Subject: Low-profile carbon prosthetic foot, size 25

Hello,

We supply prosthetic workshops from a catalogue and want to add a low-profile carbon prosthetic foot in size 25. Many of their patients have a long residual limb, and taller feet don't fit under it. We expect to sell 400 a year. It's a premium product: strength and low weight come before price, but workshops do compare prices.

The foot is for wearers of up to 136 kg at activity level K3, and up to 125 kg at K4. Reckon with 1.2 body weights on the forefoot in a walking step and 2.5 at every stride of a K4 runner. It should give energy back at push-off, need no charging, and stay planted on side slopes of 5 degrees. Heel landing mustn't jar, though shell and shoe will take part of it. It has to pass ISO 10328.

From the floor to the top of the pyramid we can allow 180 mm, and the bare foot may weigh 650 g. It goes into our size 25 foot shell, which inside is 240 mm long, 72 mm wide at the ball and 52 mm at the heel. The pyramid must stand upright in a shoe with a 10 mm heel.

On top it needs the usual four-sided male pyramid: 17 mm across flats at its top, 11 mm high, faces at 15 degrees, on a dome of 25 mm radius, with the pyramid's top 32 mm above the dome's centre. The workshop's receiver clamps it with four M8 set screws.

Wearers will take it through rain, sweat and now and then the sea. We want to stock one article for left and right, and a workshop should be able to take its main parts apart with hand tools.

Kind regards,
Purchasing, prosthetics catalogue

## Design

## What the foot has to carry

A walker of 136 kg puts 1.2 × 136 × 9.81 = 1,600 N on the forefoot. A runner of 125 kg puts 2.5 × 125 × 9.81 = 3,070 N there at every stride, so running sizes the laminate. I allow carbon about half its strength in fatigue: some 550 MPa of the 1,100 MPa that it bears between woven skins.

The ball stands 110 mm ahead of the pyramid. Running therefore sends 3,070 N × 0.110 m = 338 N m into the adapter.

## Finding an ankle in 180 mm

| Option | Outcome |
|---|---|
| Adapter bolted straight onto the arch | Lowest, but only the sole can bend. At heel strike little but rubber would give. |
| Spring with a long straight shank | Softer, but each millimetre of shank adds a millimetre of height. Only 18 mm remain above the layout I choose. |
| J-shaped spring that turns rearward to the heel | Chosen. An 82° bend puts the spring's length inside the height, and the top of the pyramid comes to 162 mm. |

The heel seat falls rearward by 17° and the upper clamp leans back by 9°. On a flat floor the pyramid leans back by 4°. A 10 mm heel over the 134 mm between heel and ball contacts turns the foot by 4.3°, which brings the pyramid upright.

## A bend that is strong but not rigid

The pack holds 21.6 mm of carbon in the bend. As one solid section it would be (21.6/10)³ = 10 times as stiff as a 10 mm leaf, and the ankle would hardly move.

A 10 mm leaf alone is too little. At the lower end of the bend the ball's lever is 117 mm, so running gives 359 N m:

- Bending: 359,000 / (41.5 × 10²/6) = 519 MPa, already near the limit, and more as the load moves toward the toe.
- Across the plies: 3M/(2btR) = 1.5 × 359,000 / (41.5 × 10 × 40) = 32 MPa. The handbook allows about 30 in fatigue.

So a 10 mm main spring runs unbroken from heel to dome, and seven inner leaves of 2.2, 2.2, 2.2, 2, 1, 1 and 1 mm share its load. Gaps of 0.6 mm part them in the bend.

Separate leaves glued at both ends would mean fourteen bonded joints, each open to peel. I cure the whole pack as one laminate instead. Thin films extend each gap to beneath the washers, past the bolts' centres, so that preload presses the leaves' roots together.

A 2.5 mm slit between 5 mm relief holes lets the two sides of the bend work differently. Each edge of the main spring also has a shallow pit, a seam and a V-notch, which cut through plies. What running leaves in the main spring and the inner leaves, with the load toward the toe and at these marks and the slit's holes, still has to be worked out. Above 550 MPa along the plies (750 in the inner leaves, which bear 1,500 MPa as they have no woven skins) or 30 across them, the leaves must be thicker or the marks shallower.

## Catching the spring at push-off

As the shank leans forward, the bend opens. A wedge-shaped tongue under the pack has a cradle of 48 mm radius against the spring's 45 mm. They touch where the bend starts and stand about 0.7 mm apart near the ridge. The spring rolls onto the cradle, and its lever shortens as the load grows.

## A sole that follows the ground

The sole is 7 mm thick at the arch, 4.5 at the ball and 3 at the toe. At the tongue's nose the ball's lever is 66 mm, so running gives 3,070 × 66 / (55 × 6.9²/6) = 464 MPa. Load nearer the toe works the ramp harder: I estimate 670 MPa at the worst place, still to be tested.

An unsplit forefoot would rock on one edge on a side slope. A 2 mm slit makes two halves with centres 34 mm apart. A 5° slope asks for 34 × tan 5° = 3 mm between them, and each toe can rise by about 25 mm. The slit ends in a relief hole under the tongue, behind the greatest moment.

## Joining the heel without cutting the sole

Two 5/16-18 bolts clamp pack, tongue and sole to T-nuts. At 16 N m each gives 16 / (0.2 × 0.0079) = 10 kN, or 88 MPa under its washer.

Sinking the nuts' 3 mm flanges into the sole would leave 4 of its 7 mm and raise the shear by three quarters. The flanges therefore bear on the uncut underside. The barrels are dowels in reamed 12 mm holes. Their 0.05 mm of play, in sole and in pack, over a 21 mm pitch limits toe-out error to 2 × 0.05/21 rad = 0.27°.

A rubber pad covers the nuts. Its tread is a rocker, and at 15° toe-up the sole's edge still clears the ground by 4.1 mm before the rubber is squeezed, and by 2.1 mm once a step squeezes it by 2 mm.

## Carrying the pyramid

The dome sits on the pack's faced top, so body weight doesn't hang on the bolts. Two 3/8-16 bolts, 23 mm apart, pass through a front plate and the pack into the adapter's leg, with 10.4 mm in the thread. At 30 N m each gives 15.7 kN.

Hardened steel would be strong enough, but it adds about 110 g and corrodes against carbon in salt water. Ti-6Al-4V yields at 830 MPa. I estimate 530 MPa in the pyramid's neck in running, to be tested. As that returns at every stride, fatigue at the neck's 2 mm radius governs rather than yield, and its margin must be calculated before the test.

## Materials and processes for 400 a year

A closed mould for each foot would be slow. Wide panels give many pieces from one cure, provided that the side view holds the shape and a router can cut the outline.

| Piece | Material | Process |
|---|---|---|
| Sole plate, tongue, main leaf | T700 carbon in toughened epoxy | Wide panel cured to shape, then routed, drilled and reamed |
| Front plate | T700 carbon in toughened epoxy | Routed from flat panel |
| Pyramid adapter | Ti-6Al-4V | Turned, milled, tapped |
| T-nuts (2) | Ti-6Al-4V | Turned, flats milled |
| Heel pad | Natural rubber, Shore A 70 | Press-moulded |
| Bolts and washers (4 of each) | Ti-6Al-4V | Bought, the bolts with locking patches |

## Assembly and service

1. Seat the T-nuts in the sole from below, flat to flat.
2. Lay the tongue and the pack over their barrels, then tighten the heel bolts from above.
3. Bond the pad over the nuts.
4. Put the adapter behind the pack with its dome on the faced top, add the front plate, and tighten the upper bolts.

There are no cables or drives. All four bolts can be reached on the finished foot with 1/2 in and 9/16 in sockets. Only the pad is glued.

## Check against the brief

| Target | Verdict |
|---|---|
| 136 kg at K3, 125 kg at K4 | K3 to be tested; K4 not met: the sole must be thicker and the stress in the bend and the pyramid's neck worked out, and all three then be tested too |
| ISO 10328 | To be tested, static and fatigue |
| Energy return | To be tested |
| Height 180 mm | Met as drawn: 162 mm; the thicker sole and pad have to share the other 18 mm |
| Shell 240 × 72 × 52 mm | Met: 235 long, 68 at the ball, at most 50 at the heel |
| Mass 650 g | To be weighed on the first foot: the pieces add up to 560 g (330 g of carbon, 160 g of machined titanium, 70 g of bolts, washers and pad), and the thicker sole and pad add to that |
| Pyramid and dome | Met: drawn to the given sizes |
| Upright on a 10 mm heel | Within 0.3° as drawn; each millimetre added under the heel tips the foot by 1/134 rad = 0.4°, so the pyramid's angle must be set again |
| 5° side slope | To be tested; the 3 mm of travel is there |
| Heel landing | Not met yet: the heel is too hard; a softer one is to be tested with shell and shoe |
| Rain, sweat, sea | To be tested; no steel touches the carbon |
| One article for both sides | Met: the sole is symmetric |
| Hand tools | Met, except for the glued pad |
| Price | Not costed |

Three weak spots are my own trade-offs. All must go before release, as the sole could break under a runner and the heel would jar:

- **Sole in bending.** The estimated 670 MPa is 61% of its strength, above the half that I allow. The ramp needs more plies, at least √(670/550) = 1.10 times its thickness at the worst place; that stiffens the forefoot, so the stress has to be worked out again.
- **Sole in shear.** Just ahead of the heel bolts I estimate 8.6 kN in running: 1.5 × 8,600 / (7 × 48) = 38 MPa between the plies, against 90. That is about the fatigue limit. Here too the sole must be thicker; by how much, and how long the T-nuts and heel bolts must then be, has to be worked out.
- **Hard heel.** Laminate and pad give some 2 mm each in a step, or 1,600/4 = 400 N/mm. Shell and shoe must do most of the cushioning. The pad must become thicker and softer, within what the thicker sole leaves of the 18 mm of spare height; its size and hardness have to be worked out with the pyramid kept upright.

None of these changes is in the model yet: it still has the thinner sole, the T-nuts and heel bolts that fit it, the thin, hard pad and the pyramid's old angle.

design.py (build123d, millimetres) builds the pieces and their assembly, and ends with product, the parts list, where each made piece names the folder of its shop programs. Its other words: bodies: what moves as one, the first standing still; joins: how the copies of a body hold; joints: a tree, each at 0 in the pose drawn; springs: their two ends; order: each copy with the way it comes from, and how far; show: about six seconds of the product at work; part_of: the larger machine; limbs: a latch, tab or flap that bends as part of its piece; carries: the load of its use; yearly: how many are made in a year; spec: the ratings, loads, sizes and flows of such a product; turn: leaves its place by turning; tools: tool points with their payload.

FILE: design.py
"""Low-profile carbon prosthetic foot, size 25, for a wearer of 136 kg at K3 or 125 kg at K4. x runs across the foot, y to the heel, z up."""
from math import acos, atan2, cos, degrees, hypot, radians, sin, sqrt, tan

from build123d import *


# Released for wear: every laminate piece in carbon prepreg, cured to shape on its tool, and every metal piece in titanium grade 5
PREPREG = "T700 carbon in toughened epoxy"
GRADE_5 = "Ti-6Al-4V"  # annealed, ASTM B348 grade 5
LAMINATE = "phenolic laminate"
TITANIUM = "titanium grade 2"
RELEASE = {LAMINATE: PREPREG, TITANIUM: GRADE_5}
INCH = 25.4

# Lay-up of all laminate pieces: 110 GPa and 1500 MPa in bending, and 100 GPa and 1100 MPa between woven skins
PLY_T, BIAS_EVERY = 0.1, 5  # tape that runs from end to end; each fifth ply from a face is a weave at 45 deg
SKIN_T = 0.2  # the plain weave on both faces of sole, tongue, the main spring and front plate
CURE_C, CURE_BAR, CURE_MINUTES = 125, 6, 90  # bagged on a steel tool, in the autoclave

# Attitude on a flat floor; on a shoe's 10 mm heel the pyramid stands upright
TAIL_SLOPE = 17  # the heel and the tails of the leaves fall to the rear
SHANK_LEAN = 9  # the upper clamp leans back
PYRAMID_LEAN = 4
BEND_Y, BEND_Z = 17.5, 65.2  # centre of the shank's bend

# Use: all motion is elastic. The foot is sized for a runner of 125 kg at 2.5 body weights, 3070 N on the forefoot at every stride.
# As the load grows, the sole lies down on the ground and the main spring on the tongue's cradle, so that the lever shortens.
# At heel strike the laminate sinks 2 mm in a step and the pad 2 more; foot shell and shoe cushion the rest.
WEARER_KG, STEP_WEIGHTS = 136, 1.2
HEEL_STRIKE, PUSH_OFF, ROLL, TWIST = 6, 12, 10, 5  # how far the shank can lean back, lean forward, lean aside and turn, with the give of sole and pad
FOREFOOT_BEND = 12  # lifts a toe by 25 mm
FOREFOOT_AT = 40  # each half of the forefoot swings about this distance ahead of the arch's crest

# Shank pack. Heights run up the clamp, and tail lengths rearward, from the centre of the bend.
# The main leaf is the whole pack: one laminate, laid up and cured in one go, with no adhesive in it. Its main spring runs unbroken
# from the heel bolts to the dome. Seven inner leaves branch from it under the upper clamp, stand free in the bend, and rejoin it in the tail.
PACK_HALF = 22
OUTER_R, MAIN_T, OUTER_EDGE = 45, 10, 1.2  # the main spring: its front face, its thickness and its round edge
LEAVES = [2.2, 2.2, 2.2, 2, 1, 1, 1]  # thicknesses, from the main spring inward
GAP, GAP_TOP = 0.6, 12  # between two leaves in the bend, and the height where it ends; PTFE strips mould the gaps, and are drawn out of each slice
GAP_NOSE, GAP_TIP = 2.5, 0.1  # in the tail, filler plies close each gap in a taper ahead of the washers, so that no leaf bends over an edge
FAN_AT, FAN_R = 24, 40  # below the adapter the leaves fan out to their gaps
# The inner leaves' roots lie under the washers, past the bolts' centres, where the preload presses the plies together.
# From each gap to there, a polyimide film that is cured in parts the leaves; it is drawn without thickness
ROOT_TAIL, ROOT_TOP, FILM_T = 12, 38, 0.05
PACK_TOP, TOP_ROUND = 69, 8  # the top is faced for the dome, and rounded behind to clear the adapter's throat
PACK_STOCK = 2  # on both ends of the cured panel
TAPER_FROM, TAPER_MID, MID_HALF, TOP_HALF, TOP_CORNER = -14, 25, 19.2, 12.8, 6
REAR_TRIM, REAR_ANGLE = 3, 20  # the bevel of the rear edges, which fades out toward the bend
TAIL_ROUND = 15  # centre of the underside's round end; from there the block's end rises plumb
SHANK_SLIT, RELIEF_D = 2.5, 5
RELIEF_TAIL, RELIEF_TOP = 17, 10  # relief holes at the ends of the shank's slit: behind the heel bolts, and behind the front plate

# Marks in both edges of the main spring: a pit, and a seam that runs up from it to a V-notch
PIT_AT, PIT_R, PIT_D = 66, 39, 2.5  # angle round the bend, and radius: near the spring's neutral plane
SEAM_R, SEAM_W = 41, 1  # its rear wall; it is as wide as the finest cutter, which also rounds the notch's corners
NOTCH_AT, NOTCH_MOUTH, NOTCH_ANGLE = 16, 1.2, 60  # height, width at the front face, and the angle that it opens rearward by
PIT_DEPTH, MARK_FLOOR = 2.5, 18.5  # seam and notch reach in to this distance from the centre line

# Upper clamp. The front plate isn't bonded: the bolts hold it, and its back is faced with the same film, against chafing
PLATE_T, PLATE_FOOT, PLATE_FOOT_HALF, PLATE_MID_HALF, PLATE_CORNER, PLATE_EDGE = 4.5, -4, 17.5, 18.2, 3, 1.5
BOLT_LOW, BOLT_PITCH, BOLT_HOLE = 33.5, 23, INCH * 25 / 64  # ASME B18.2.8, close fit
BOLT_D, BOLT_THREAD, BOLT_LENGTH = INCH * 3 / 8, INCH / 16, INCH * 3 / 2  # ASME B18.2.1, 3/8-16 x 1-1/2, at 30 N m
BOLT_AF, BOLT_HEAD = INCH * 9 / 16, INCH * 15 / 64
BOLT_LEAD, BOLT_BEVEL = 0.6, 30  # chamfers of the tip and of the head
BOLT_TURNS = (37, 5)  # how the lower and the upper head stand
WASHER_D, WASHER_BORE, WASHER_T = INCH * 3 / 4, INCH * 13 / 32, INCH / 16
WASHER_SINK = 0.3  # in the bore of each washer, for the fillet under the bolt's head

# Pyramid adapter: the standard four-sided male pyramid of modular prostheses. Heights run from the centre of the dome.
DOME_R, BODY_D, BODY_HALF = 25, 44, 18.5
PYRAMID_TOP, PYRAMID_H, PYRAMID_AF, PYRAMID_ANGLE = 32, 11, 17, 15
CORNER_D, CORNER_ANGLE, NECK_R, PYRAMID_EDGE = 22, 17, 2, 0.5  # the pyramid's corners are turned
DOME_CENTRE = (-30, 60)  # ahead of and above the centre of the bend, square to the clamp
THROAT_R, THROAT_EDGE = 7, 0.8
LEG_TIP_R, LEG_TIP_ANGLE = 10, 45  # the leg's round tip and the slope of its sides

# Heel clamp. Two bolts clamp the pack's solid tail, the tongue and the sole to two T-nuts: 10 kN each, 88 MPa under the washer.
HEEL_BOLT_AT, HEEL_BOLT_PITCH, HEEL_HOLE = 10, 21, INCH * 21 / 64  # ASME B18.2.8, close fit
HEEL_BOLT_D, HEEL_THREAD, HEEL_BOLT_LENGTH = INCH * 5 / 16, INCH / 18, INCH * 11 / 8  # ASME B18.2.1, 5/16-18 x 1-3/8, at 16 N m
HEEL_BOLT_AF, HEEL_BOLT_HEAD, HEEL_BOLT_TURN = INCH / 2, INCH * 13 / 64, 15
HEEL_WASHER_D, HEEL_WASHER_BORE, HEEL_WASHER_EDGE = INCH * 5 / 8, INCH * 11 / 32, 0.5  # the innermost leaf bears on its round edge
# The T-nuts' barrels are the joint's dowels: in reamed holes of sole, tongue and main leaf they bear its shear and twist
BARREL_HOLE, BARREL_PLAY, BARREL_LEAD = 12, 0.05, 0.5
BARREL_DEPTH, DRILL_POINT = 8, 118  # the barrels' holes end in the main spring
NUT_LENGTH, NUT_FLANGE_D, NUT_FLANGE_T = 16.5, 24, 3
NUT_ROOT_R, NUT_RIM_T = 1, 1  # the flange meets the barrel in a radius, and thins from there to its rim
NUT_PLAY = 0.2  # the flanges bear on the sole's unbroken plies, and lie flat to flat, so that each keeps the other from turning

# Heel pad: a wedge of rubber, Shore A 70, that beds the tail's slope and runs to the heel's end. Squeezed by 2 mm it bears on 940 mm2,
# and on 490 with the toe 15 deg up, where the sole's edge is still 2 mm off the ground. Its tread is a rocker
PAD_RUBBER = "rubber NR"
PAD_FROM, PAD_INSET, PAD_CORNER = -12, 0.5, 3
ROCKER_Y, ROCKER_FRONT_R, ROCKER_BACK_R = 23, 80, 45  # where it stands on the floor, and its radii ahead and behind
TREAD_HALF, TREAD_BEVEL, TREAD_BLEND = 13, 30, 10  # beside the tread it rises to a thin rim
POCKET_PLAY, POCKET_DRAFT = 0.15, 20  # it beds the T-nuts' flanges in a pocket

# Tongue
TONGUE_T = 2.5  # its tail, under the pack
CRADLE_R, CRADLE_ANGLE, RIDGE_R = 48, 45, 2
RAMP_MID, NOSE = (-38, -42.5), (-49, -50)
NOSE_R, TONGUE_EDGE = 18, 1.2

# Sole plate: its upper face, from the heel forward
SOLE_T, BALL_T, TOE_T, SOLE_EDGE = 7, 4.5, 3, 1
HEEL_R, HEEL_ROUND = 22.5, 15
HEEL_LEVEL_FROM = 21  # behind the T-nuts the underside runs level, which leaves the pad its thickness
ARCH_FROM, ARCH_R, RAMP_ANGLE = -12, 95, 30
BALL_R, BALL_RISE, BALL_FLAT = 40, 2.5, 29
TOE_R, TOE_ANGLE, TOE_FLAT = 200, 12, 12
TOE_Y = -195
SOLE_ROWS = [(-12, 25), (-35, 28), (-60, 29.5), (-85, 31.5), (-110, 33.5), (-135, 33.5), (-155, 31), (-172, 25.5), (-187, 15.5)]  # y, half width
SOLE_SLIT, SOLE_SLIT_END = 2, -14  # the slit ends in a relief hole under the tongue's cradle, behind the greatest moment

# Sizes that follow
BEND_ANGLE = 90 - TAIL_SLOPE + SHANK_LEAN
LEG_ANGLE = SHANK_LEAN - PYRAMID_LEAN
SOLE_R = OUTER_R + TONGUE_T  # from the centre of the bend down to the sole
NUT_AF = HEEL_BOLT_PITCH - NUT_PLAY
STACK = [MAIN_T, *LEAVES]
PACK_BACK = -OUTER_R + sum(STACK)
TAIL_TOP = PACK_BACK + len(LEAVES) * GAP
BLANK_TOP = PACK_TOP + PACK_STOCK
BARREL_D = BARREL_HOLE - BARREL_PLAY
PLUMB = Vector(0, 0, 1).rotate(Axis.X, TAIL_SLOPE)  # straight up, as the tail sees it
PLATE_BACK = -OUTER_R
BOLT_HEIGHTS = (BOLT_LOW, BOLT_LOW + BOLT_PITCH)
HEEL_BOLTS = [(side * HEEL_BOLT_PITCH / 2, HEEL_BOLT_AT) for side in (1, -1)]
TAIL = Location((0, BEND_Y, BEND_Z), (-TAIL_SLOPE, 0, 0))
CLAMP = Location((0, BEND_Y, BEND_Z), (-SHANK_LEAN, 0, 0))
DOME = CLAMP * Location((0, *DOME_CENTRE), (LEG_ANGLE, 0, 0))
NUT_SEATS = [TAIL * Pos(x, y, -SOLE_R - SOLE_T) for x, y in HEEL_BOLTS]
CLAMP_IN_TAIL, CLAMP_IN_DOME = TAIL.inverse() * CLAMP, DOME.inverse() * CLAMP
PACK_FRONT = Plane(CLAMP_IN_TAIL * Plane.XZ.location)  # the front view, as the tail sees it


def seen(frame, y, z):
    """A point of a frame's side view, in the side view of the frame that holds it."""
    point = (frame * Pos(0, y, z)).position
    return Vector(point.Y, point.Z)


def walk(start, heading, legs, distance=1e9):
    """Place and heading after a distance along legs: each is a length, or (radius, degrees to the left)."""
    point = Vector(start)
    for leg in legs:
        way = Vector(1, 0).rotate(Axis.Z, heading)
        if isinstance(leg, tuple):
            radius = leg[0] if leg[1] > 0 else -leg[0]
            step = min(distance, radius * radians(leg[1]))
            centre = point + way.rotate(Axis.Z, 90) * radius
            point = centre + (point - centre).rotate(Axis.Z, degrees(step / radius))
            heading += degrees(step / radius)
        else:
            step = min(distance, leg)
            point += way * step
        distance -= step
    return point, heading


def run(legs):
    """Length of the legs."""
    return sum(leg[0] * radians(abs(leg[1])) if isinstance(leg, tuple) else leg for leg in legs)


def beside(start, heading, legs, distance, left):
    """The point so far to the left of the legs."""
    point, heading = walk(start, heading, legs, distance)
    return point + Vector(left, 0).rotate(Axis.Z, heading + 90)


def trace(start, heading, legs, left=0):
    """Side view of a face that runs so far to the left of the legs."""
    with BuildLine() as line:
        for k, leg in enumerate(legs):
            a, b, c = (beside(start, heading, legs, run(legs[:k]) + share * run([leg]), left) for share in (0, 0.5, 1))
            ThreePointArc(a, b, c) if isinstance(leg, tuple) else Line(a, c)
    return line.wire()


def middles(legs):
    """Distance to the middle of each leg."""
    return [run(legs[:k]) + run([leg]) / 2 for k, leg in enumerate(legs)]


def faces_at(part, points):
    """The faces at these points of the side view, on both sides of a slit."""
    return list(dict.fromkeys(part.faces().sort_by_distance((side * RELIEF_D / 1.5, *tuple(point)[:2]))[0] for point in points for side in (1, -1)))


def rim_of(part, points):
    """The edges round the faces that lie at these points of the side view."""
    edges = [edge for face in faces_at(part, points) for edge in face.edges()]
    return ShapeList(edge for edge in edges if edges.count(edge) == 1)


def round_end(centre, radius, z):
    """What is cut away behind a round heel end."""
    with BuildSketch(Plane.XY.offset(z)) as waste:
        with Locations((0, centre)):
            Rectangle(4 * radius, 2 * radius, align=(Align.CENTER, Align.MIN))
            Circle(radius, mode=Mode.SUBTRACT)
    return waste.sketch


def from_below(z):
    """The mouths of the barrels' holes in an underside of the heel."""
    return [Location((x, y, z), (180, 0, 0)) for x, y in HEEL_BOLTS]


def front_outline(foot, foot_half, mid_half, top, top_half, down_to=None, foot_corner=0):
    """Front view of the shank's pieces: sides that curve in toward a top with round corners."""
    with BuildSketch() as outline:
        with BuildLine():
            ThreePointArc((foot_half, foot), (mid_half, TAPER_MID), (top_half, top))
            Line((top_half, top), (0, top))
            Polyline((foot_half, foot), *([(foot_half, down_to), (0, down_to)] if down_to else [(0, foot)]))
            mirror(about=Plane.YZ)
        make_face()
        fillet([v for v in outline.vertices().group_by(Axis.Y)[-1] if abs(v.X) > 1], TOP_CORNER)
        if foot_corner:
            fillet([v for v in outline.vertices().group_by(Axis.Y)[0] if abs(v.X) > 1], foot_corner)
    return outline.sketch


# ---------------------------------------------------------------- shank pack

def leaf_plan(k):
    """Leaf k of the stack (0: the main spring): radius of its front face, and the legs of that face from the tail to the blank's top."""
    ahead = sum(STACK[:k])
    radius = OUTER_R - ahead - k * GAP
    if not k:
        return radius, [(radius, -BEND_ANGLE), BLANK_TOP]
    fan_y = PACK_BACK + FAN_R
    reach, across = hypot(fan_y, FAN_AT), fan_y + k * GAP
    fan = degrees(atan2(FAN_AT, fan_y) - acos(across / reach))
    return radius, [(radius, fan - BEND_ANGLE), sqrt(reach**2 - across**2), (FAN_R + PACK_BACK + OUTER_R - ahead, -fan), BLANK_TOP - FAN_AT]


def leaf_face(k, depth):
    """A face of leaf k, so far behind its front, from the start of the bend to the blank's top."""
    radius, legs = leaf_plan(k)
    return trace((0, -radius), 180, legs, -depth)


def gap(k):
    """Side view of the gap ahead of leaf k."""
    middle, faces = -leaf_plan(k)[0] - GAP / 2, []
    for leaf, depth in ((k - 1, STACK[k - 1]), (k, 0)):
        radius, (bend, *_) = leaf_plan(leaf)
        fan = radians(BEND_ANGLE + bend[1])
        faces.append(trace((0, -radius), 180, [bend, (GAP_TOP + (radius - depth) * sin(fan)) / cos(fan)], -depth))
    with BuildSketch() as side:
        with BuildLine():
            add(faces)
            Polyline(faces[0] @ 0, (GAP_NOSE, middle - GAP_TIP / 2), (GAP_NOSE, middle + GAP_TIP / 2), faces[1] @ 0)
            Line(faces[0] @ 1, faces[1] @ 1)
        make_face()
    return side.sketch


def pack_side():
    """Side view of the pack as it is cured, with its gaps."""
    front, back, end = leaf_face(0, 0), leaf_face(len(LEAVES), LEAVES[-1]), TAIL_ROUND + PACK_HALF + PACK_STOCK
    gaps = [gap(k + 1) for k in range(len(LEAVES))]
    with BuildSketch() as side:
        with BuildLine():
            add([front, back])
            Polyline(front @ 0, (end, -OUTER_R), (end - (OUTER_R + TAIL_TOP) * tan(radians(TAIL_SLOPE)), TAIL_TOP), back @ 0)
            Line(front @ 1, back @ 1)
        make_face()
        add(gaps, mode=Mode.SUBTRACT)
    return side.sketch


def pack_outline(trim=0, foot=PACK_HALF):
    return front_outline(TAPER_FROM, foot, MID_HALF - trim, BLANK_TOP, TOP_HALF - trim, down_to=-2 * OUTER_R)


def rear_bevel():
    """The room that the bevel of the rear edges leaves to the pack."""
    back = PACK_FRONT.offset(-PACK_BACK) * pack_outline(REAR_TRIM, PACK_HALF + GAP_TIP)
    with BuildPart() as room:
        extrude(back, OUTER_R + PACK_BACK + 1, dir=PACK_FRONT.z_dir, taper=-REAR_ANGLE)
        extrude(back, 2 * OUTER_R, dir=-PACK_FRONT.z_dir)
    return room.part


def shank_slit():
    """Side view of the slit, from one relief hole to the other."""
    reach = OUTER_R + 1
    with BuildSketch(Plane.YZ) as slit:
        Polygon((RELIEF_TAIL, 0), seen(CLAMP_IN_TAIL, 0, RELIEF_TOP), seen(CLAMP_IN_TAIL, -reach, RELIEF_TOP), (-reach, -reach), (RELIEF_TAIL, -reach), align=None)
    return slit.sketch


def top_waste():
    """Side view of what is milled off the pack's top."""
    with BuildSketch(Plane(CLAMP_IN_TAIL * Plane.YZ.location)) as waste:
        with Locations((PACK_BACK, PACK_TOP)):
            with Locations((1, 2 * PACK_STOCK)):
                Rectangle(OUTER_R, TOP_ROUND + 2 * PACK_STOCK, align=Align.MAX)
            RectangleRounded(2 * OUTER_R, 2 * OUTER_R, TOP_ROUND, align=Align.MAX, mode=Mode.SUBTRACT)
    return waste.sketch


def heel_bore():
    """Half section of a hole through the pack's tail, from its underside: lead-in, reamed seat for the barrel, and the bolt's hole."""
    seat, hole, through = BARREL_HOLE / 2, HEEL_HOLE / 2, OUTER_R + TAIL_TOP + 1
    with BuildSketch(Plane.XZ) as section:
        Polygon((0, 0), (seat + BARREL_LEAD, 0), (seat, BARREL_LEAD), (seat, BARREL_DEPTH),
                (hole, BARREL_DEPTH + (seat - hole) / tan(radians(DRILL_POINT / 2))), (hole, through), (0, through), align=None)
    return section.sketch


PIT = Vector(0, -PIT_R).rotate(Axis.Z, -PIT_AT)
SEAM = (Vector(0, -SEAM_R).rotate(Axis.Z, -PIT_AT), 180 - PIT_AT, [(SEAM_R, PIT_AT - BEND_ANGLE), NOTCH_AT])  # start, heading and legs
FRONT_LEGS = [TAIL_ROUND + PACK_HALF, *leaf_plan(0)[1]]
FRONT_FACE = [walk((FRONT_LEGS[0], -OUTER_R), 180, FRONT_LEGS, distance)[0] for distance in middles(FRONT_LEGS)]


def notch():
    """Side view of the V-notch, from its mouth in the front face back to the seam's rear wall."""
    mouth, root = NOTCH_MOUTH / 2, NOTCH_MOUTH / 2 + (OUTER_R - SEAM_R) * tan(radians(NOTCH_ANGLE / 2))
    corners = [(-OUTER_R - 1, -mouth), (-OUTER_R, -mouth), (-SEAM_R, -root), (-SEAM_R, root), (-OUTER_R, mouth), (-OUTER_R - 1, mouth)]
    with BuildSketch() as side:
        Polygon(*[seen(CLAMP_IN_TAIL, y, NOTCH_AT + z) for y, z in corners], align=None)
        fillet(side.vertices().sort_by(Axis.X)[-2:], SEAM_W / 2)
    return side.sketch


def marks():
    """Side view of seam and notch."""
    seam, vee = trace(*SEAM, SEAM_W / 2), notch()
    with BuildSketch() as side:
        SlotArc(seam, SEAM_W)
        add(vee)
    return side.sketch


def pack_blank(edge=0):
    """A slice of the cured panel, tapered toward the top and round at the heel."""
    side, outline, end = pack_side(), pack_outline(), round_end(TAIL_ROUND, PACK_HALF, -OUTER_R)
    with BuildPart() as part:
        extrude(Plane.YZ * side, PACK_HALF, both=True)
        extrude(PACK_FRONT * outline, 2 * OUTER_R, both=True, mode=Mode.INTERSECT)
        extrude(end, OUTER_R, dir=PLUMB, mode=Mode.SUBTRACT)
        if edge:
            fillet(rim_of(part, FRONT_FACE), edge)
    return part.part


def make_main_leaf():
    """The main spring with its seven inner leaves. Its front edges are rounded up to the notches."""
    square, rounded = pack_blank(), pack_blank(OUTER_EDGE)
    bevel, top, slit, bore, mark = rear_bevel(), top_waste(), shank_slit(), heel_bore(), marks()
    with BuildPart() as part:
        add(square)
        split(bisect_by=Plane(CLAMP_IN_TAIL).offset(NOTCH_AT))
        add(rounded)
        add(bevel, mode=Mode.INTERSECT)
        extrude(top, PACK_HALF, both=True, mode=Mode.SUBTRACT)
        extrude(slit, SHANK_SLIT / 2, both=True, mode=Mode.SUBTRACT)
        with Locations((0, RELIEF_TAIL, TAIL_TOP)):
            Hole(RELIEF_D / 2, OUTER_R)
        for x, y in HEEL_BOLTS:
            revolve(Pos(x, y, -OUTER_R) * bore, Axis((x, y, 0), (0, 0, 1)), mode=Mode.SUBTRACT)
        with BuildSketch(PACK_FRONT):
            with Locations((0, RELIEF_TOP)):
                Circle(RELIEF_D / 2)
            with Locations(*[(0, height) for height in BOLT_HEIGHTS]):
                Circle(BOLT_HOLE / 2)
        extrude(amount=OUTER_R + 1, mode=Mode.SUBTRACT)
        for side in (1, -1):
            extrude(Plane.YZ.offset(side * PACK_HALF) * mark, PACK_HALF - MARK_FLOOR, both=True, mode=Mode.SUBTRACT)
            with Locations(Location((side * PACK_HALF, PIT.X, PIT.Y), (0, side * 90, 0))):
                Hole(PIT_D / 2, PIT_DEPTH)
    return part.part


def plate_outline():
    return front_outline(PLATE_FOOT, PLATE_FOOT_HALF, PLATE_MID_HALF, PACK_TOP, TOP_HALF, foot_corner=PLATE_CORNER)


def make_front_plate():
    outline = plate_outline()
    with BuildPart() as part:
        extrude(outline, PLATE_T, dir=(0, 0, 1))
        fillet(part.edges().group_by(Axis.Z)[-1], PLATE_EDGE)
        with Locations(*[(0, y, PLATE_T) for y in BOLT_HEIGHTS]):
            Hole(BOLT_HOLE / 2)
    return part.part


# ---------------------------------------------------------------- tongue and sole

RIDGE = (-CRADLE_R * sin(radians(CRADLE_ANGLE)), -OUTER_R + CRADLE_R * (1 - cos(radians(CRADLE_ANGLE))))
TONGUE_TOP = [RAMP_MID, RIDGE, (-1, -OUTER_R), (1, -OUTER_R)]


def tongue_side():
    """A wedge on the arch: a ramp in front, a cradle behind that the main spring rolls onto, and a tail that the heel bolts clamp."""
    end = TAIL_ROUND + PACK_HALF
    nose = NOSE[0] - 1
    arch_z = -SOLE_R - ARCH_R + sqrt(ARCH_R**2 - (nose - ARCH_FROM) ** 2)
    with BuildSketch(Plane.YZ) as side:
        with BuildLine():
            Polyline((0, -OUTER_R), (end, -OUTER_R), (end, -SOLE_R), (ARCH_FROM, -SOLE_R))
            TangentArc((ARCH_FROM, -SOLE_R), (nose, arch_z), tangent=(-1, 0))
            Line((nose, arch_z), (nose, NOSE[1]))
            ThreePointArc((nose, NOSE[1]), RAMP_MID, RIDGE)
            TangentArc((0, -OUTER_R), RIDGE, tangent=(-1, 0))
        make_face()
        fillet(side.vertices().sort_by(Axis.Y)[-1], RIDGE_R)
    return side.sketch


def tongue_plan():
    with BuildSketch() as plan:
        with BuildLine():
            Polyline((PACK_HALF, TAIL_ROUND), (PACK_HALF, NOSE[0]), (-PACK_HALF, NOSE[0]), (-PACK_HALF, TAIL_ROUND))
            RadiusArc((-PACK_HALF, TAIL_ROUND), (PACK_HALF, TAIL_ROUND), PACK_HALF)
        make_face()
        fillet(plan.vertices().group_by(Axis.Y)[0], NOSE_R)
    return plan.sketch


def make_tongue():
    side, plan = tongue_side(), tongue_plan()
    with BuildPart() as part:
        extrude(side, PACK_HALF + 1, both=True)
        extrude(plan, 2 * SOLE_R, both=True, mode=Mode.INTERSECT)
        fillet(rim_of(part, TONGUE_TOP), TONGUE_EDGE)
        with Locations(*from_below(-SOLE_R)):
            CounterSinkHole(BARREL_HOLE / 2, BARREL_HOLE / 2 + BARREL_LEAD, TONGUE_T, 90)
    return part.part


SOLE_START, SOLE_HEADING = seen(TAIL, HEEL_ROUND + HEEL_R, -SOLE_R), 180 - TAIL_SLOPE
ARCH_LEGS = [HEEL_ROUND + HEEL_R - ARCH_FROM, (ARCH_R, TAIL_SLOPE + RAMP_ANGLE)]
RAMP = (walk(SOLE_START, SOLE_HEADING, ARCH_LEGS)[0].Y - BALL_R * (1 - cos(radians(RAMP_ANGLE))) - BALL_T) / sin(radians(RAMP_ANGLE))  # the ball stands on the floor
SOLE_LEGS = [*ARCH_LEGS, RAMP, (BALL_R, -RAMP_ANGLE - BALL_RISE), BALL_FLAT, (TOE_R, -TOE_ANGLE), TOE_FLAT]
CREST, BALL = ARCH_LEGS[0] + ARCH_R * radians(TAIL_SLOPE), run(SOLE_LEGS[:3]) + BALL_R * radians(RAMP_ANGLE)  # distances from the heel


def on_sole(distance, depth=0):
    return beside(SOLE_START, SOLE_HEADING, SOLE_LEGS, distance, depth)


SOLE_TOP = [on_sole(distance) for distance in middles(SOLE_LEGS)]
HEEL_LEVEL = seen(TAIL, HEEL_LEVEL_FROM, -SOLE_R - SOLE_T)


def sole_thickness(distance):
    """The plies drop off from the crest of the arch to the ball, and slowly on to the toe."""
    if distance > BALL:
        return BALL_T + (TOE_T - BALL_T) * ((distance - BALL) / (run(SOLE_LEGS) - BALL)) ** 2
    share = max(distance - CREST, 0) / (BALL - CREST)
    return SOLE_T + (BALL_T - SOLE_T) * share * share * (3 - 2 * share)


def sole_underside(steps=24):
    distances = [CREST + (run(SOLE_LEGS) - CREST) * k / steps for k in range(steps + 1)]
    return [on_sole(d, sole_thickness(d)) for d in distances]


def sole_plan():
    heel = seen(TAIL, HEEL_ROUND, -SOLE_R - SOLE_T).X
    back = SOLE_START.X + 1
    with BuildSketch() as plan:
        with BuildLine():
            Spline((HEEL_R, heel), *[(half, y) for y, half in SOLE_ROWS], (0, TOE_Y), tangents=[(0, -1), (-1, 0)])
            Polyline((HEEL_R, heel), (HEEL_R, back), (0, back))
            mirror(about=Plane.YZ)
        make_face()
    return plan.sketch


def make_sole_plate():
    under = sole_underside()
    plan, end = sole_plan(), round_end(HEEL_ROUND, HEEL_R, -SOLE_R)
    with BuildPart() as part:
        with BuildSketch(Plane.YZ):
            with BuildLine():
                for k, leg in enumerate(SOLE_LEGS):
                    a, b, c = (on_sole(run(SOLE_LEGS[:k]) + share * run([leg])) for share in (0, 0.5, 1))
                    ThreePointArc(a, b, c) if isinstance(leg, tuple) else Line(a, c)
                Polyline(on_sole(0), on_sole(0, SOLE_T), on_sole(SOLE_LEGS[0], SOLE_T))
                RadiusArc(on_sole(SOLE_LEGS[0], SOLE_T), under[0], -(ARCH_R - SOLE_T))
                Spline(*under)
                Line(under[-1], on_sole(run(SOLE_LEGS)))
            make_face()
        extrude(amount=2 * HEEL_R, both=True)
        extrude(plan, BEND_Z, both=True, mode=Mode.INTERSECT)
        extrude(TAIL * end, 2 * SOLE_T, both=True, mode=Mode.SUBTRACT)
        with Locations((0, 0, HEEL_LEVEL.Y)):
            Box(4 * HEEL_R, 4 * HEEL_R, SOLE_T, align=(Align.CENTER, Align.MIN, Align.MAX), mode=Mode.SUBTRACT)
        fillet(rim_of(part, SOLE_TOP), SOLE_EDGE)
        with BuildSketch():
            with Locations((0, SOLE_SLIT_END)):
                Circle(RELIEF_D / 2)
                Rectangle(SOLE_SLIT, -TOE_Y, align=(Align.CENTER, Align.MAX))
        extrude(amount=BEND_Z, both=True, mode=Mode.SUBTRACT)
        with Locations(*[TAIL * mouth for mouth in from_below(-SOLE_R - SOLE_T)]):
            CounterSinkHole(BARREL_HOLE / 2, BARREL_HOLE / 2 + NUT_ROOT_R, SOLE_T, 90)
    return part.part


def pad_plan():
    """Just inside the sole's outline, to the end of its level underside."""
    half, front = HEEL_R - PAD_INSET, seen(TAIL, PAD_FROM, -SOLE_R - SOLE_T).X
    end = SOLE_START.X - (SOLE_START.Y - HEEL_LEVEL.Y) * tan(radians(TAIL_SLOPE))
    with BuildSketch() as plan:
        with BuildLine():
            Polyline((half, end - half), (half, front), (-half, front), (-half, end - half))
            RadiusArc((-half, end - half), (half, end - half), half)
        make_face()
        fillet(plan.vertices().group_by(Axis.Y)[0], PAD_CORNER)
    return plan.sketch


def pad_section():
    """Across the rocker where it stands on the floor."""
    half = HEEL_R + 1
    rim = (half - TREAD_HALF) * tan(radians(TREAD_BEVEL))
    with BuildSketch(Plane.XZ.offset(-ROCKER_Y)) as section:
        Polygon((-TREAD_HALF, 0), (TREAD_HALF, 0), (half, rim), (half, 4 * SOLE_T), (-half, 4 * SOLE_T), (-half, rim), align=None)
        fillet(section.vertices().group_by(Axis.Y)[0], TREAD_BLEND)
    return section.sketch


def over_pad():
    """Side view of the room above the sole's underside at the heel."""
    front, reach = seen(TAIL, 2 * PAD_FROM, -SOLE_R - SOLE_T), 3 * HEEL_R
    with BuildSketch(Plane.YZ) as room:
        Polygon(front, HEEL_LEVEL, (reach, HEEL_LEVEL.Y), (reach, 2 * HEEL_R), (front.X, 2 * HEEL_R), align=None)
    return room.sketch


def pad_pocket():
    """The room for both T-nuts' flanges."""
    rim, rise = NUT_FLANGE_D / 2 + POCKET_PLAY, 2 * NUT_RIM_T
    with BuildSketch(Plane.XZ) as section:
        Polygon((0, -NUT_FLANGE_T), (BARREL_D / 2, -NUT_FLANGE_T), (rim, -NUT_RIM_T),
                (rim + rise * tan(radians(POCKET_DRAFT)), rise - NUT_RIM_T), (0, rise - NUT_RIM_T), align=None)
    with BuildPart() as room:
        for seat in NUT_SEATS:
            revolve(seat * section.sketch, Axis(seat))
        Box(HEEL_BOLT_PITCH + NUT_AF + 2 * POCKET_PLAY, 4 * HEEL_R, 2 * HEEL_R, mode=Mode.INTERSECT)
    return room.part


def make_heel_pad():
    plan, section, sole, pocket = pad_plan(), pad_section(), over_pad(), pad_pocket()
    with BuildPart() as part:
        for radius, way in ((ROCKER_FRONT_R, -1), (ROCKER_BACK_R, 1)):
            revolve(section, Axis((0, ROCKER_Y, radius), (way, 0, 0)), 45)
        extrude(plan, HEEL_R, both=True, mode=Mode.INTERSECT)
        extrude(sole, 2 * HEEL_R, both=True, mode=Mode.SUBTRACT)
        add(pocket, mode=Mode.SUBTRACT)
    return part.part


# ---------------------------------------------------------------- metal

SHOULDER = PYRAMID_TOP - PYRAMID_H  # the flat on the dome that the pyramid stands on
LOW_HOLE = seen(CLAMP_IN_DOME, PACK_BACK, BOLT_LOW).Y - 1
ADAPTER_FOOT = LOW_HOLE - LEG_TIP_R - 1
BOLT_SEATS = [CLAMP_IN_DOME * Location((0, PACK_BACK, z), (90, 0, 0)) for z in BOLT_HEIGHTS]


def adapter_section():
    """Half section of the turned blank: the body, the dome and the cone of the pyramid's corners."""
    rim = BODY_D / 2
    crown, edge = (sqrt(DOME_R**2 - SHOULDER**2), SHOULDER), (rim, sqrt(DOME_R**2 - rim**2))
    top, neck = (CORNER_D / 2, PYRAMID_TOP), (CORNER_D / 2 - PYRAMID_H * tan(radians(CORNER_ANGLE)), SHOULDER)
    with BuildSketch() as section:
        with BuildLine():
            Polyline(edge, (rim, ADAPTER_FOOT), (0, ADAPTER_FOOT), (0, PYRAMID_TOP), top, neck, crown)
            RadiusArc(crown, edge, DOME_R)
        make_face()
        fillet(section.vertices().sort_by_distance((*neck, 0))[0], NECK_R)
        chamfer(section.vertices().sort_by_distance((*top, 0))[0], PYRAMID_EDGE)
    return section.sketch


def pyramid_face():
    """What is cut away for one of the four faces that the receiver's set screws bear on."""
    half, slope = PYRAMID_AF / 2, tan(radians(PYRAMID_ANGLE))
    root = (half - PYRAMID_H * slope, SHOULDER)
    with BuildSketch() as waste:
        Polygon((half - 3 * PYRAMID_EDGE, PYRAMID_TOP + PYRAMID_EDGE), (half - PYRAMID_EDGE * slope, PYRAMID_TOP - PYRAMID_EDGE), root, (DOME_R, SHOULDER), (DOME_R, PYRAMID_TOP + PYRAMID_EDGE), align=None)
        fillet(waste.vertices().sort_by_distance((*root, 0))[0], NECK_R)
    return waste.sketch


def leg_outline():
    """Front view of the adapter: the side flats, and the leg's tip round the lower bolt."""
    point = LOW_HOLE - LEG_TIP_R / cos(radians(LEG_TIP_ANGLE))
    knee = point + BODY_HALF * tan(radians(LEG_TIP_ANGLE))
    with BuildSketch() as leg:
        Polygon((0, point), (BODY_HALF, knee), (BODY_HALF, BODY_D), (-BODY_HALF, BODY_D), (-BODY_HALF, knee), align=None)
        fillet(leg.vertices().sort_by(Axis.Y)[0], LEG_TIP_R)
    return leg.sketch


def throat_side(grown=0):
    """Side view of the room for the pack, under the dome and ahead of the leg."""
    with BuildSketch(Plane(CLAMP_IN_DOME * Plane.YZ.location)) as throat:
        with Locations((PACK_BACK + grown, PACK_TOP + grown)):
            Rectangle(BODY_D, 2 * BODY_D, align=Align.MAX)
        fillet(throat.vertices().group_by(Axis.X)[-1].sort_by(Axis.Y)[-1], THROAT_R + grown)
    return throat.sketch


def make_pyramid_adapter():
    section, face, leg = adapter_section(), pyramid_face(), leg_outline()
    throat, mouth = throat_side(), throat_side(2 * THROAT_EDGE)
    with BuildPart() as part:
        revolve(Plane.XZ * section, Axis.Z)
        for quarter in range(4):
            extrude(Rot(0, 0, 90 * quarter) * (Plane.XZ * face), DOME_R, both=True, mode=Mode.SUBTRACT)
        extrude(Plane.XZ * leg, DOME_R, both=True, mode=Mode.INTERSECT)
        split(bisect_by=Plane.XZ.offset(-BODY_HALF))
        extrude(throat, DOME_R, both=True, mode=Mode.SUBTRACT)
        for side in (1, -1):  # the bevel along the throat's edges
            loft([Pos(side * (BODY_HALF - THROAT_EDGE), 0, 0) * throat, Pos(side * (BODY_HALF + THROAT_EDGE), 0, 0) * mouth], ruled=True, mode=Mode.SUBTRACT)
        with Locations(*BOLT_SEATS):
            Hole(BOLT_D / 2, DOME_R)  # 3/8-16 UNC
    return part.part


def make_t_nut():
    barrel, rim = BARREL_D / 2, NUT_FLANGE_D / 2
    with BuildPart() as part:
        with BuildSketch(Plane.XZ) as section:
            Polygon((0, -NUT_FLANGE_T), (barrel, -NUT_FLANGE_T), (rim, -NUT_RIM_T), (rim, 0), (barrel, 0), (barrel, NUT_LENGTH), (0, NUT_LENGTH), align=None)
            fillet(section.vertices().sort_by_distance((barrel, 0, 0))[0], NUT_ROOT_R)
        revolve(axis=Axis.Z)
        Box(NUT_AF, 2 * NUT_FLANGE_D, 2 * NUT_LENGTH, mode=Mode.INTERSECT)
        chamfer(part.edges().group_by(Axis.Z)[-1], BARREL_LEAD)
        with Locations((0, 0, NUT_LENGTH)):
            Hole(HEEL_BOLT_D / 2)  # 5/16-18 UNC
    return part.part


def hex_bolt(d, length, across, head):
    corner = across / 2 / cos(radians(30))
    crown, rim = across / 2 - 0.2, corner + 1
    with BuildPart() as part:
        with BuildSketch(Plane.XZ):
            Polygon((0, -length), (d / 2 - BOLT_LEAD, -length), (d / 2, BOLT_LEAD - length), (d / 2, 0), (rim, 0),
                    (rim, head - (rim - crown) * tan(radians(BOLT_BEVEL))), (crown, head), (0, head), align=None)
        revolve(axis=Axis.Z)
        with BuildSketch():
            RegularPolygon(corner, 6)
        extrude(amount=2 * length, both=True, mode=Mode.INTERSECT)
    return part.part


def make_upper_bolt():
    return hex_bolt(BOLT_D, BOLT_LENGTH, BOLT_AF, BOLT_HEAD)


def make_heel_bolt():
    return hex_bolt(HEEL_BOLT_D, HEEL_BOLT_LENGTH, HEEL_BOLT_AF, HEEL_BOLT_HEAD)


def washer(outside, bore, edge=0):
    with BuildPart() as part:
        Cylinder(outside / 2, WASHER_T, align=(Align.CENTER, Align.CENTER, Align.MIN))
        if edge:
            fillet(part.edges().filter_by(GeomType.CIRCLE), edge)
        with Locations((0, 0, WASHER_T)):
            CounterSinkHole(bore / 2, bore / 2 + WASHER_SINK, WASHER_T, 90)
    return part.part


def make_upper_washer():
    return washer(WASHER_D, WASHER_BORE)


def make_heel_washer():
    return washer(HEEL_WASHER_D, HEEL_WASHER_BORE, HEEL_WASHER_EDGE)


def facing(y, z=0, turn=0):
    """A place on the upper clamp, with z to the front."""
    return CLAMP * Location((0, y, z), (90, 0, turn))

if __name__ == "__main__":
    t_nut, heel_washer, heel_bolt = make_t_nut(), make_heel_washer(), make_heel_bolt()
    upper_washer, upper_bolt = make_upper_washer(), make_upper_bolt()
    assembly = Compound(children=[
        Location() * make_sole_plate(),  # Sole plate-1
        Location() * make_heel_pad(),  # Heel pad-1
        *[seat * t_nut for seat in NUT_SEATS],  # T-nut
        TAIL * make_tongue(),  # Tongue-1
        TAIL * make_main_leaf(),  # Main leaf-1
        *[TAIL * Pos(x, y, TAIL_TOP) * heel_washer for x, y in HEEL_BOLTS],  # Heel washer
        *[TAIL * Location((x, y, TAIL_TOP + WASHER_T), (0, 0, HEEL_BOLT_TURN)) * heel_bolt for x, y in HEEL_BOLTS],  # Heel bolt
        DOME * make_pyramid_adapter(),  # Pyramid adapter-1
        facing(PLATE_BACK) * make_front_plate(),  # Front plate-1
        *[facing(PLATE_BACK - PLATE_T, z) * upper_washer for z in BOLT_HEIGHTS],  # Upper washer
        *[facing(PLATE_BACK - PLATE_T - WASHER_T, z, turn) * upper_bolt for z, turn in zip(BOLT_HEIGHTS, BOLT_TURNS)],  # Upper bolt
    ])

CARBON = "#2a2a2c plastic"  # woven carbon under clear resin
POLISHED = "chrome"  # mirror-polished titanium, with no plating
LAMINATED = ["Sole plate", "Tongue", "Main leaf", "Front plate"]
UP, DOWN = [list((TAIL * Pos(0, 0, way)).position - TAIL.position) for way in (1, -1)]
BACK, FRONT = [list((CLAMP * Pos(0, way, 0)).position - CLAMP.position) for way in (1, -1)]
ANKLE = Vector(0, (TAIL_TOP - OUTER_R) / 2).rotate(Axis.Z, -BEND_ANGLE)  # in the middle of the pack, at the top of its bend
FOREFOOT = on_sole(CREST + FOREFOOT_AT, sole_thickness(CREST + FOREFOOT_AT) / 2)


def place(frame, y, z, x=0):
    return list((frame * Pos(x, y, z)).position)


def tapped(d, pitch, frame, depth):
    return {"male": False, "d": d, "pitch": pitch, "from": list(frame.position), "to": place(frame, 0, -depth)}


def cap_screw(size, d, pitch, length, grams):
    """Its thread is two diameters and a quarter inch long, and a nylon patch locks it."""
    return {"bought": f"titanium grade 5 hex cap screw {size}, ASME B18.2.1, with locking patch", "material": GRADE_5, "finish": POLISHED, "grams": grams,
            "threads": [{"male": True, "d": d, "pitch": pitch, "from": [0, 0, 2 * d + INCH / 4 - length], "to": [0, 0, -length]}]}


def flat_washer(size, grams):
    return {"bought": f"titanium grade 5 countersunk-bore washer for {size}", "material": GRADE_5, "finish": POLISHED, "grams": grams}


def bolting(clamp, k, way):
    """A washer goes on its bolt first, and the two go in together."""
    bolt = f"{clamp} bolt-{k}"
    return [{"group": f"{clamp.lower()} bolt {k}", "steps": [{"put": [f"{clamp} washer-{k}"]}, {"put": [bolt], "from": way, "travel": 45}]},
            {"put": [f"@{clamp.lower()} bolt {k}"], "from": way, "travel": 45}]


def forefoot(name, side):
    inner, outer = sorted((0, 2 * side * HEEL_R))
    return {"name": f"{name} forefoot", "of": "Sole plate-1", "box": [[inner, TOE_Y - 1, -1], [outer, FOREFOOT.X, BEND_Z / 2]],
            "at": [side * HEEL_R / 2, FOREFOOT.X, FOREFOOT.Y], "axis": [-1, 0, 0], "range": [0, FOREFOOT_BEND]}


def stance(lean=0, roll=0, twist=0, left=0, right=0, seconds=1):
    return {"move": {"ankle.lean": lean, "ankle.tilt": roll, "ankle.turn": twist, "left forefoot": left, "right forefoot": right}, "seconds": seconds}


# The foot is passive: the wearer's weight bends it and the laminate brings it back. It has no drive, cable, board or supply.
product = {
    "name": "Low-profile carbon prosthetic foot",
    "yearly": 400,
    "part_of": "leg prosthesis",
    "pieces": {
        **{name: {"folder": name.lower().replace(" ", "_"), "release": PREPREG, "material": LAMINATE, "finish": CARBON} for name in LAMINATED},
        "Heel pad": {"folder": "heel_pad", "material": PAD_RUBBER, "finish": "black rubber"},
        "Pyramid adapter": {"folder": "pyramid_adapter", "release": GRADE_5, "material": TITANIUM, "finish": POLISHED, "threads": [tapped(BOLT_D, BOLT_THREAD, seat, BODY_HALF - seat.position.Y) for seat in BOLT_SEATS]},
        "T-nut": {"folder": "t_nut", "release": GRADE_5, "material": TITANIUM, "finish": "titanium", "threads": [tapped(HEEL_BOLT_D, HEEL_THREAD, Pos(0, 0, NUT_LENGTH), NUT_LENGTH + NUT_FLANGE_T)]},
        "Upper bolt": cap_screw("3/8-16 x 1-1/2", BOLT_D, BOLT_THREAD, BOLT_LENGTH, 15),
        "Heel bolt": cap_screw("5/16-18 x 1-3/8", HEEL_BOLT_D, HEEL_THREAD, HEEL_BOLT_LENGTH, 10),
        "Upper washer": flat_washer("3/8, 13/32 x 3/4 x 1/16", 1.4),
        "Heel washer": flat_washer("5/16, 11/32 x 5/8 x 1/16, edges tumbled round", 1),
    },
    "bodies": {"foot": ["Sole plate-1"], "shank": ["Pyramid adapter-1", "Front plate-1", "Upper washer-1", "Upper washer-2", "Upper bolt-1", "Upper bolt-2"]},
    "joins": [["Heel pad-1", "Sole plate-1", "glue"]],
    "joints": [{"name": "ankle", "type": "ball", "on": "foot", "moves": "shank", "at": place(TAIL, ANKLE.X, ANKLE.Y), "axis": [0, 0, 1],
                "range": {"lean": [-PUSH_OFF, HEEL_STRIKE], "tilt": [-ROLL, ROLL], "turn": [-TWIST, TWIST]}}],
    "springs": [{"copy": "Main leaf-1", "from": ["foot", place(TAIL, TAIL_ROUND + PACK_HALF / 2, MAIN_T / 2 - OUTER_R)],
                 "to": ["shank", place(CLAMP, MAIN_T / 2 - OUTER_R, PACK_TOP - 1)]}],
    "limbs": [forefoot("left", 1), forefoot("right", -1)],
    "tools": [{"on": "Pyramid adapter-1", "at": place(DOME, 0, PYRAMID_TOP), "payload_kg": WEARER_KG}],
    "order": [
        {"put": ["Sole plate-1"]},
        *[{"put": [f"T-nut-{k}"], "from": DOWN, "travel": 20} for k in (1, 2)],  # the heel's nest holds their flanges square until the bolts are tight
        {"put": ["Tongue-1"], "from": UP, "travel": 30},
        {"put": ["Main leaf-1"], "from": UP, "travel": 30},
        *bolting("Heel", 1, UP), *bolting("Heel", 2, UP),
        {"put": ["Heel pad-1"], "from": DOWN, "travel": 10},
        {"put": ["Pyramid adapter-1"], "from": BACK, "travel": 50},
        {"put": ["Front plate-1"], "from": FRONT, "travel": 20},
        *bolting("Upper", 1, FRONT), *bolting("Upper", 2, FRONT),
    ],
    "show": [
        stance(lean=HEEL_STRIKE / 2, seconds=0.8),  # heel strike
        stance(roll=ROLL / 3, left=FOREFOOT_BEND * 2 / 3),  # mid-stance: the uphill half of the sole gives
        stance(lean=-PUSH_OFF * 0.6, twist=TWIST / 2, left=FOREFOOT_BEND, right=FOREFOOT_BEND),  # push-off
        stance(lean=HEEL_STRIKE, seconds=0.8),
        stance(roll=-ROLL / 3, right=FOREFOOT_BEND * 2 / 3, seconds=0.8),
        stance(lean=-PUSH_OFF, twist=-TWIST, left=FOREFOOT_BEND, right=FOREFOOT_BEND),
        stance(seconds=0.6),
    ],
    "carries": [{"on": ["Pyramid adapter-1"], "newtons": round(STEP_WEIGHTS * WEARER_KG * 9.81, -1)}],
    "spec": {"grams": 560},
}
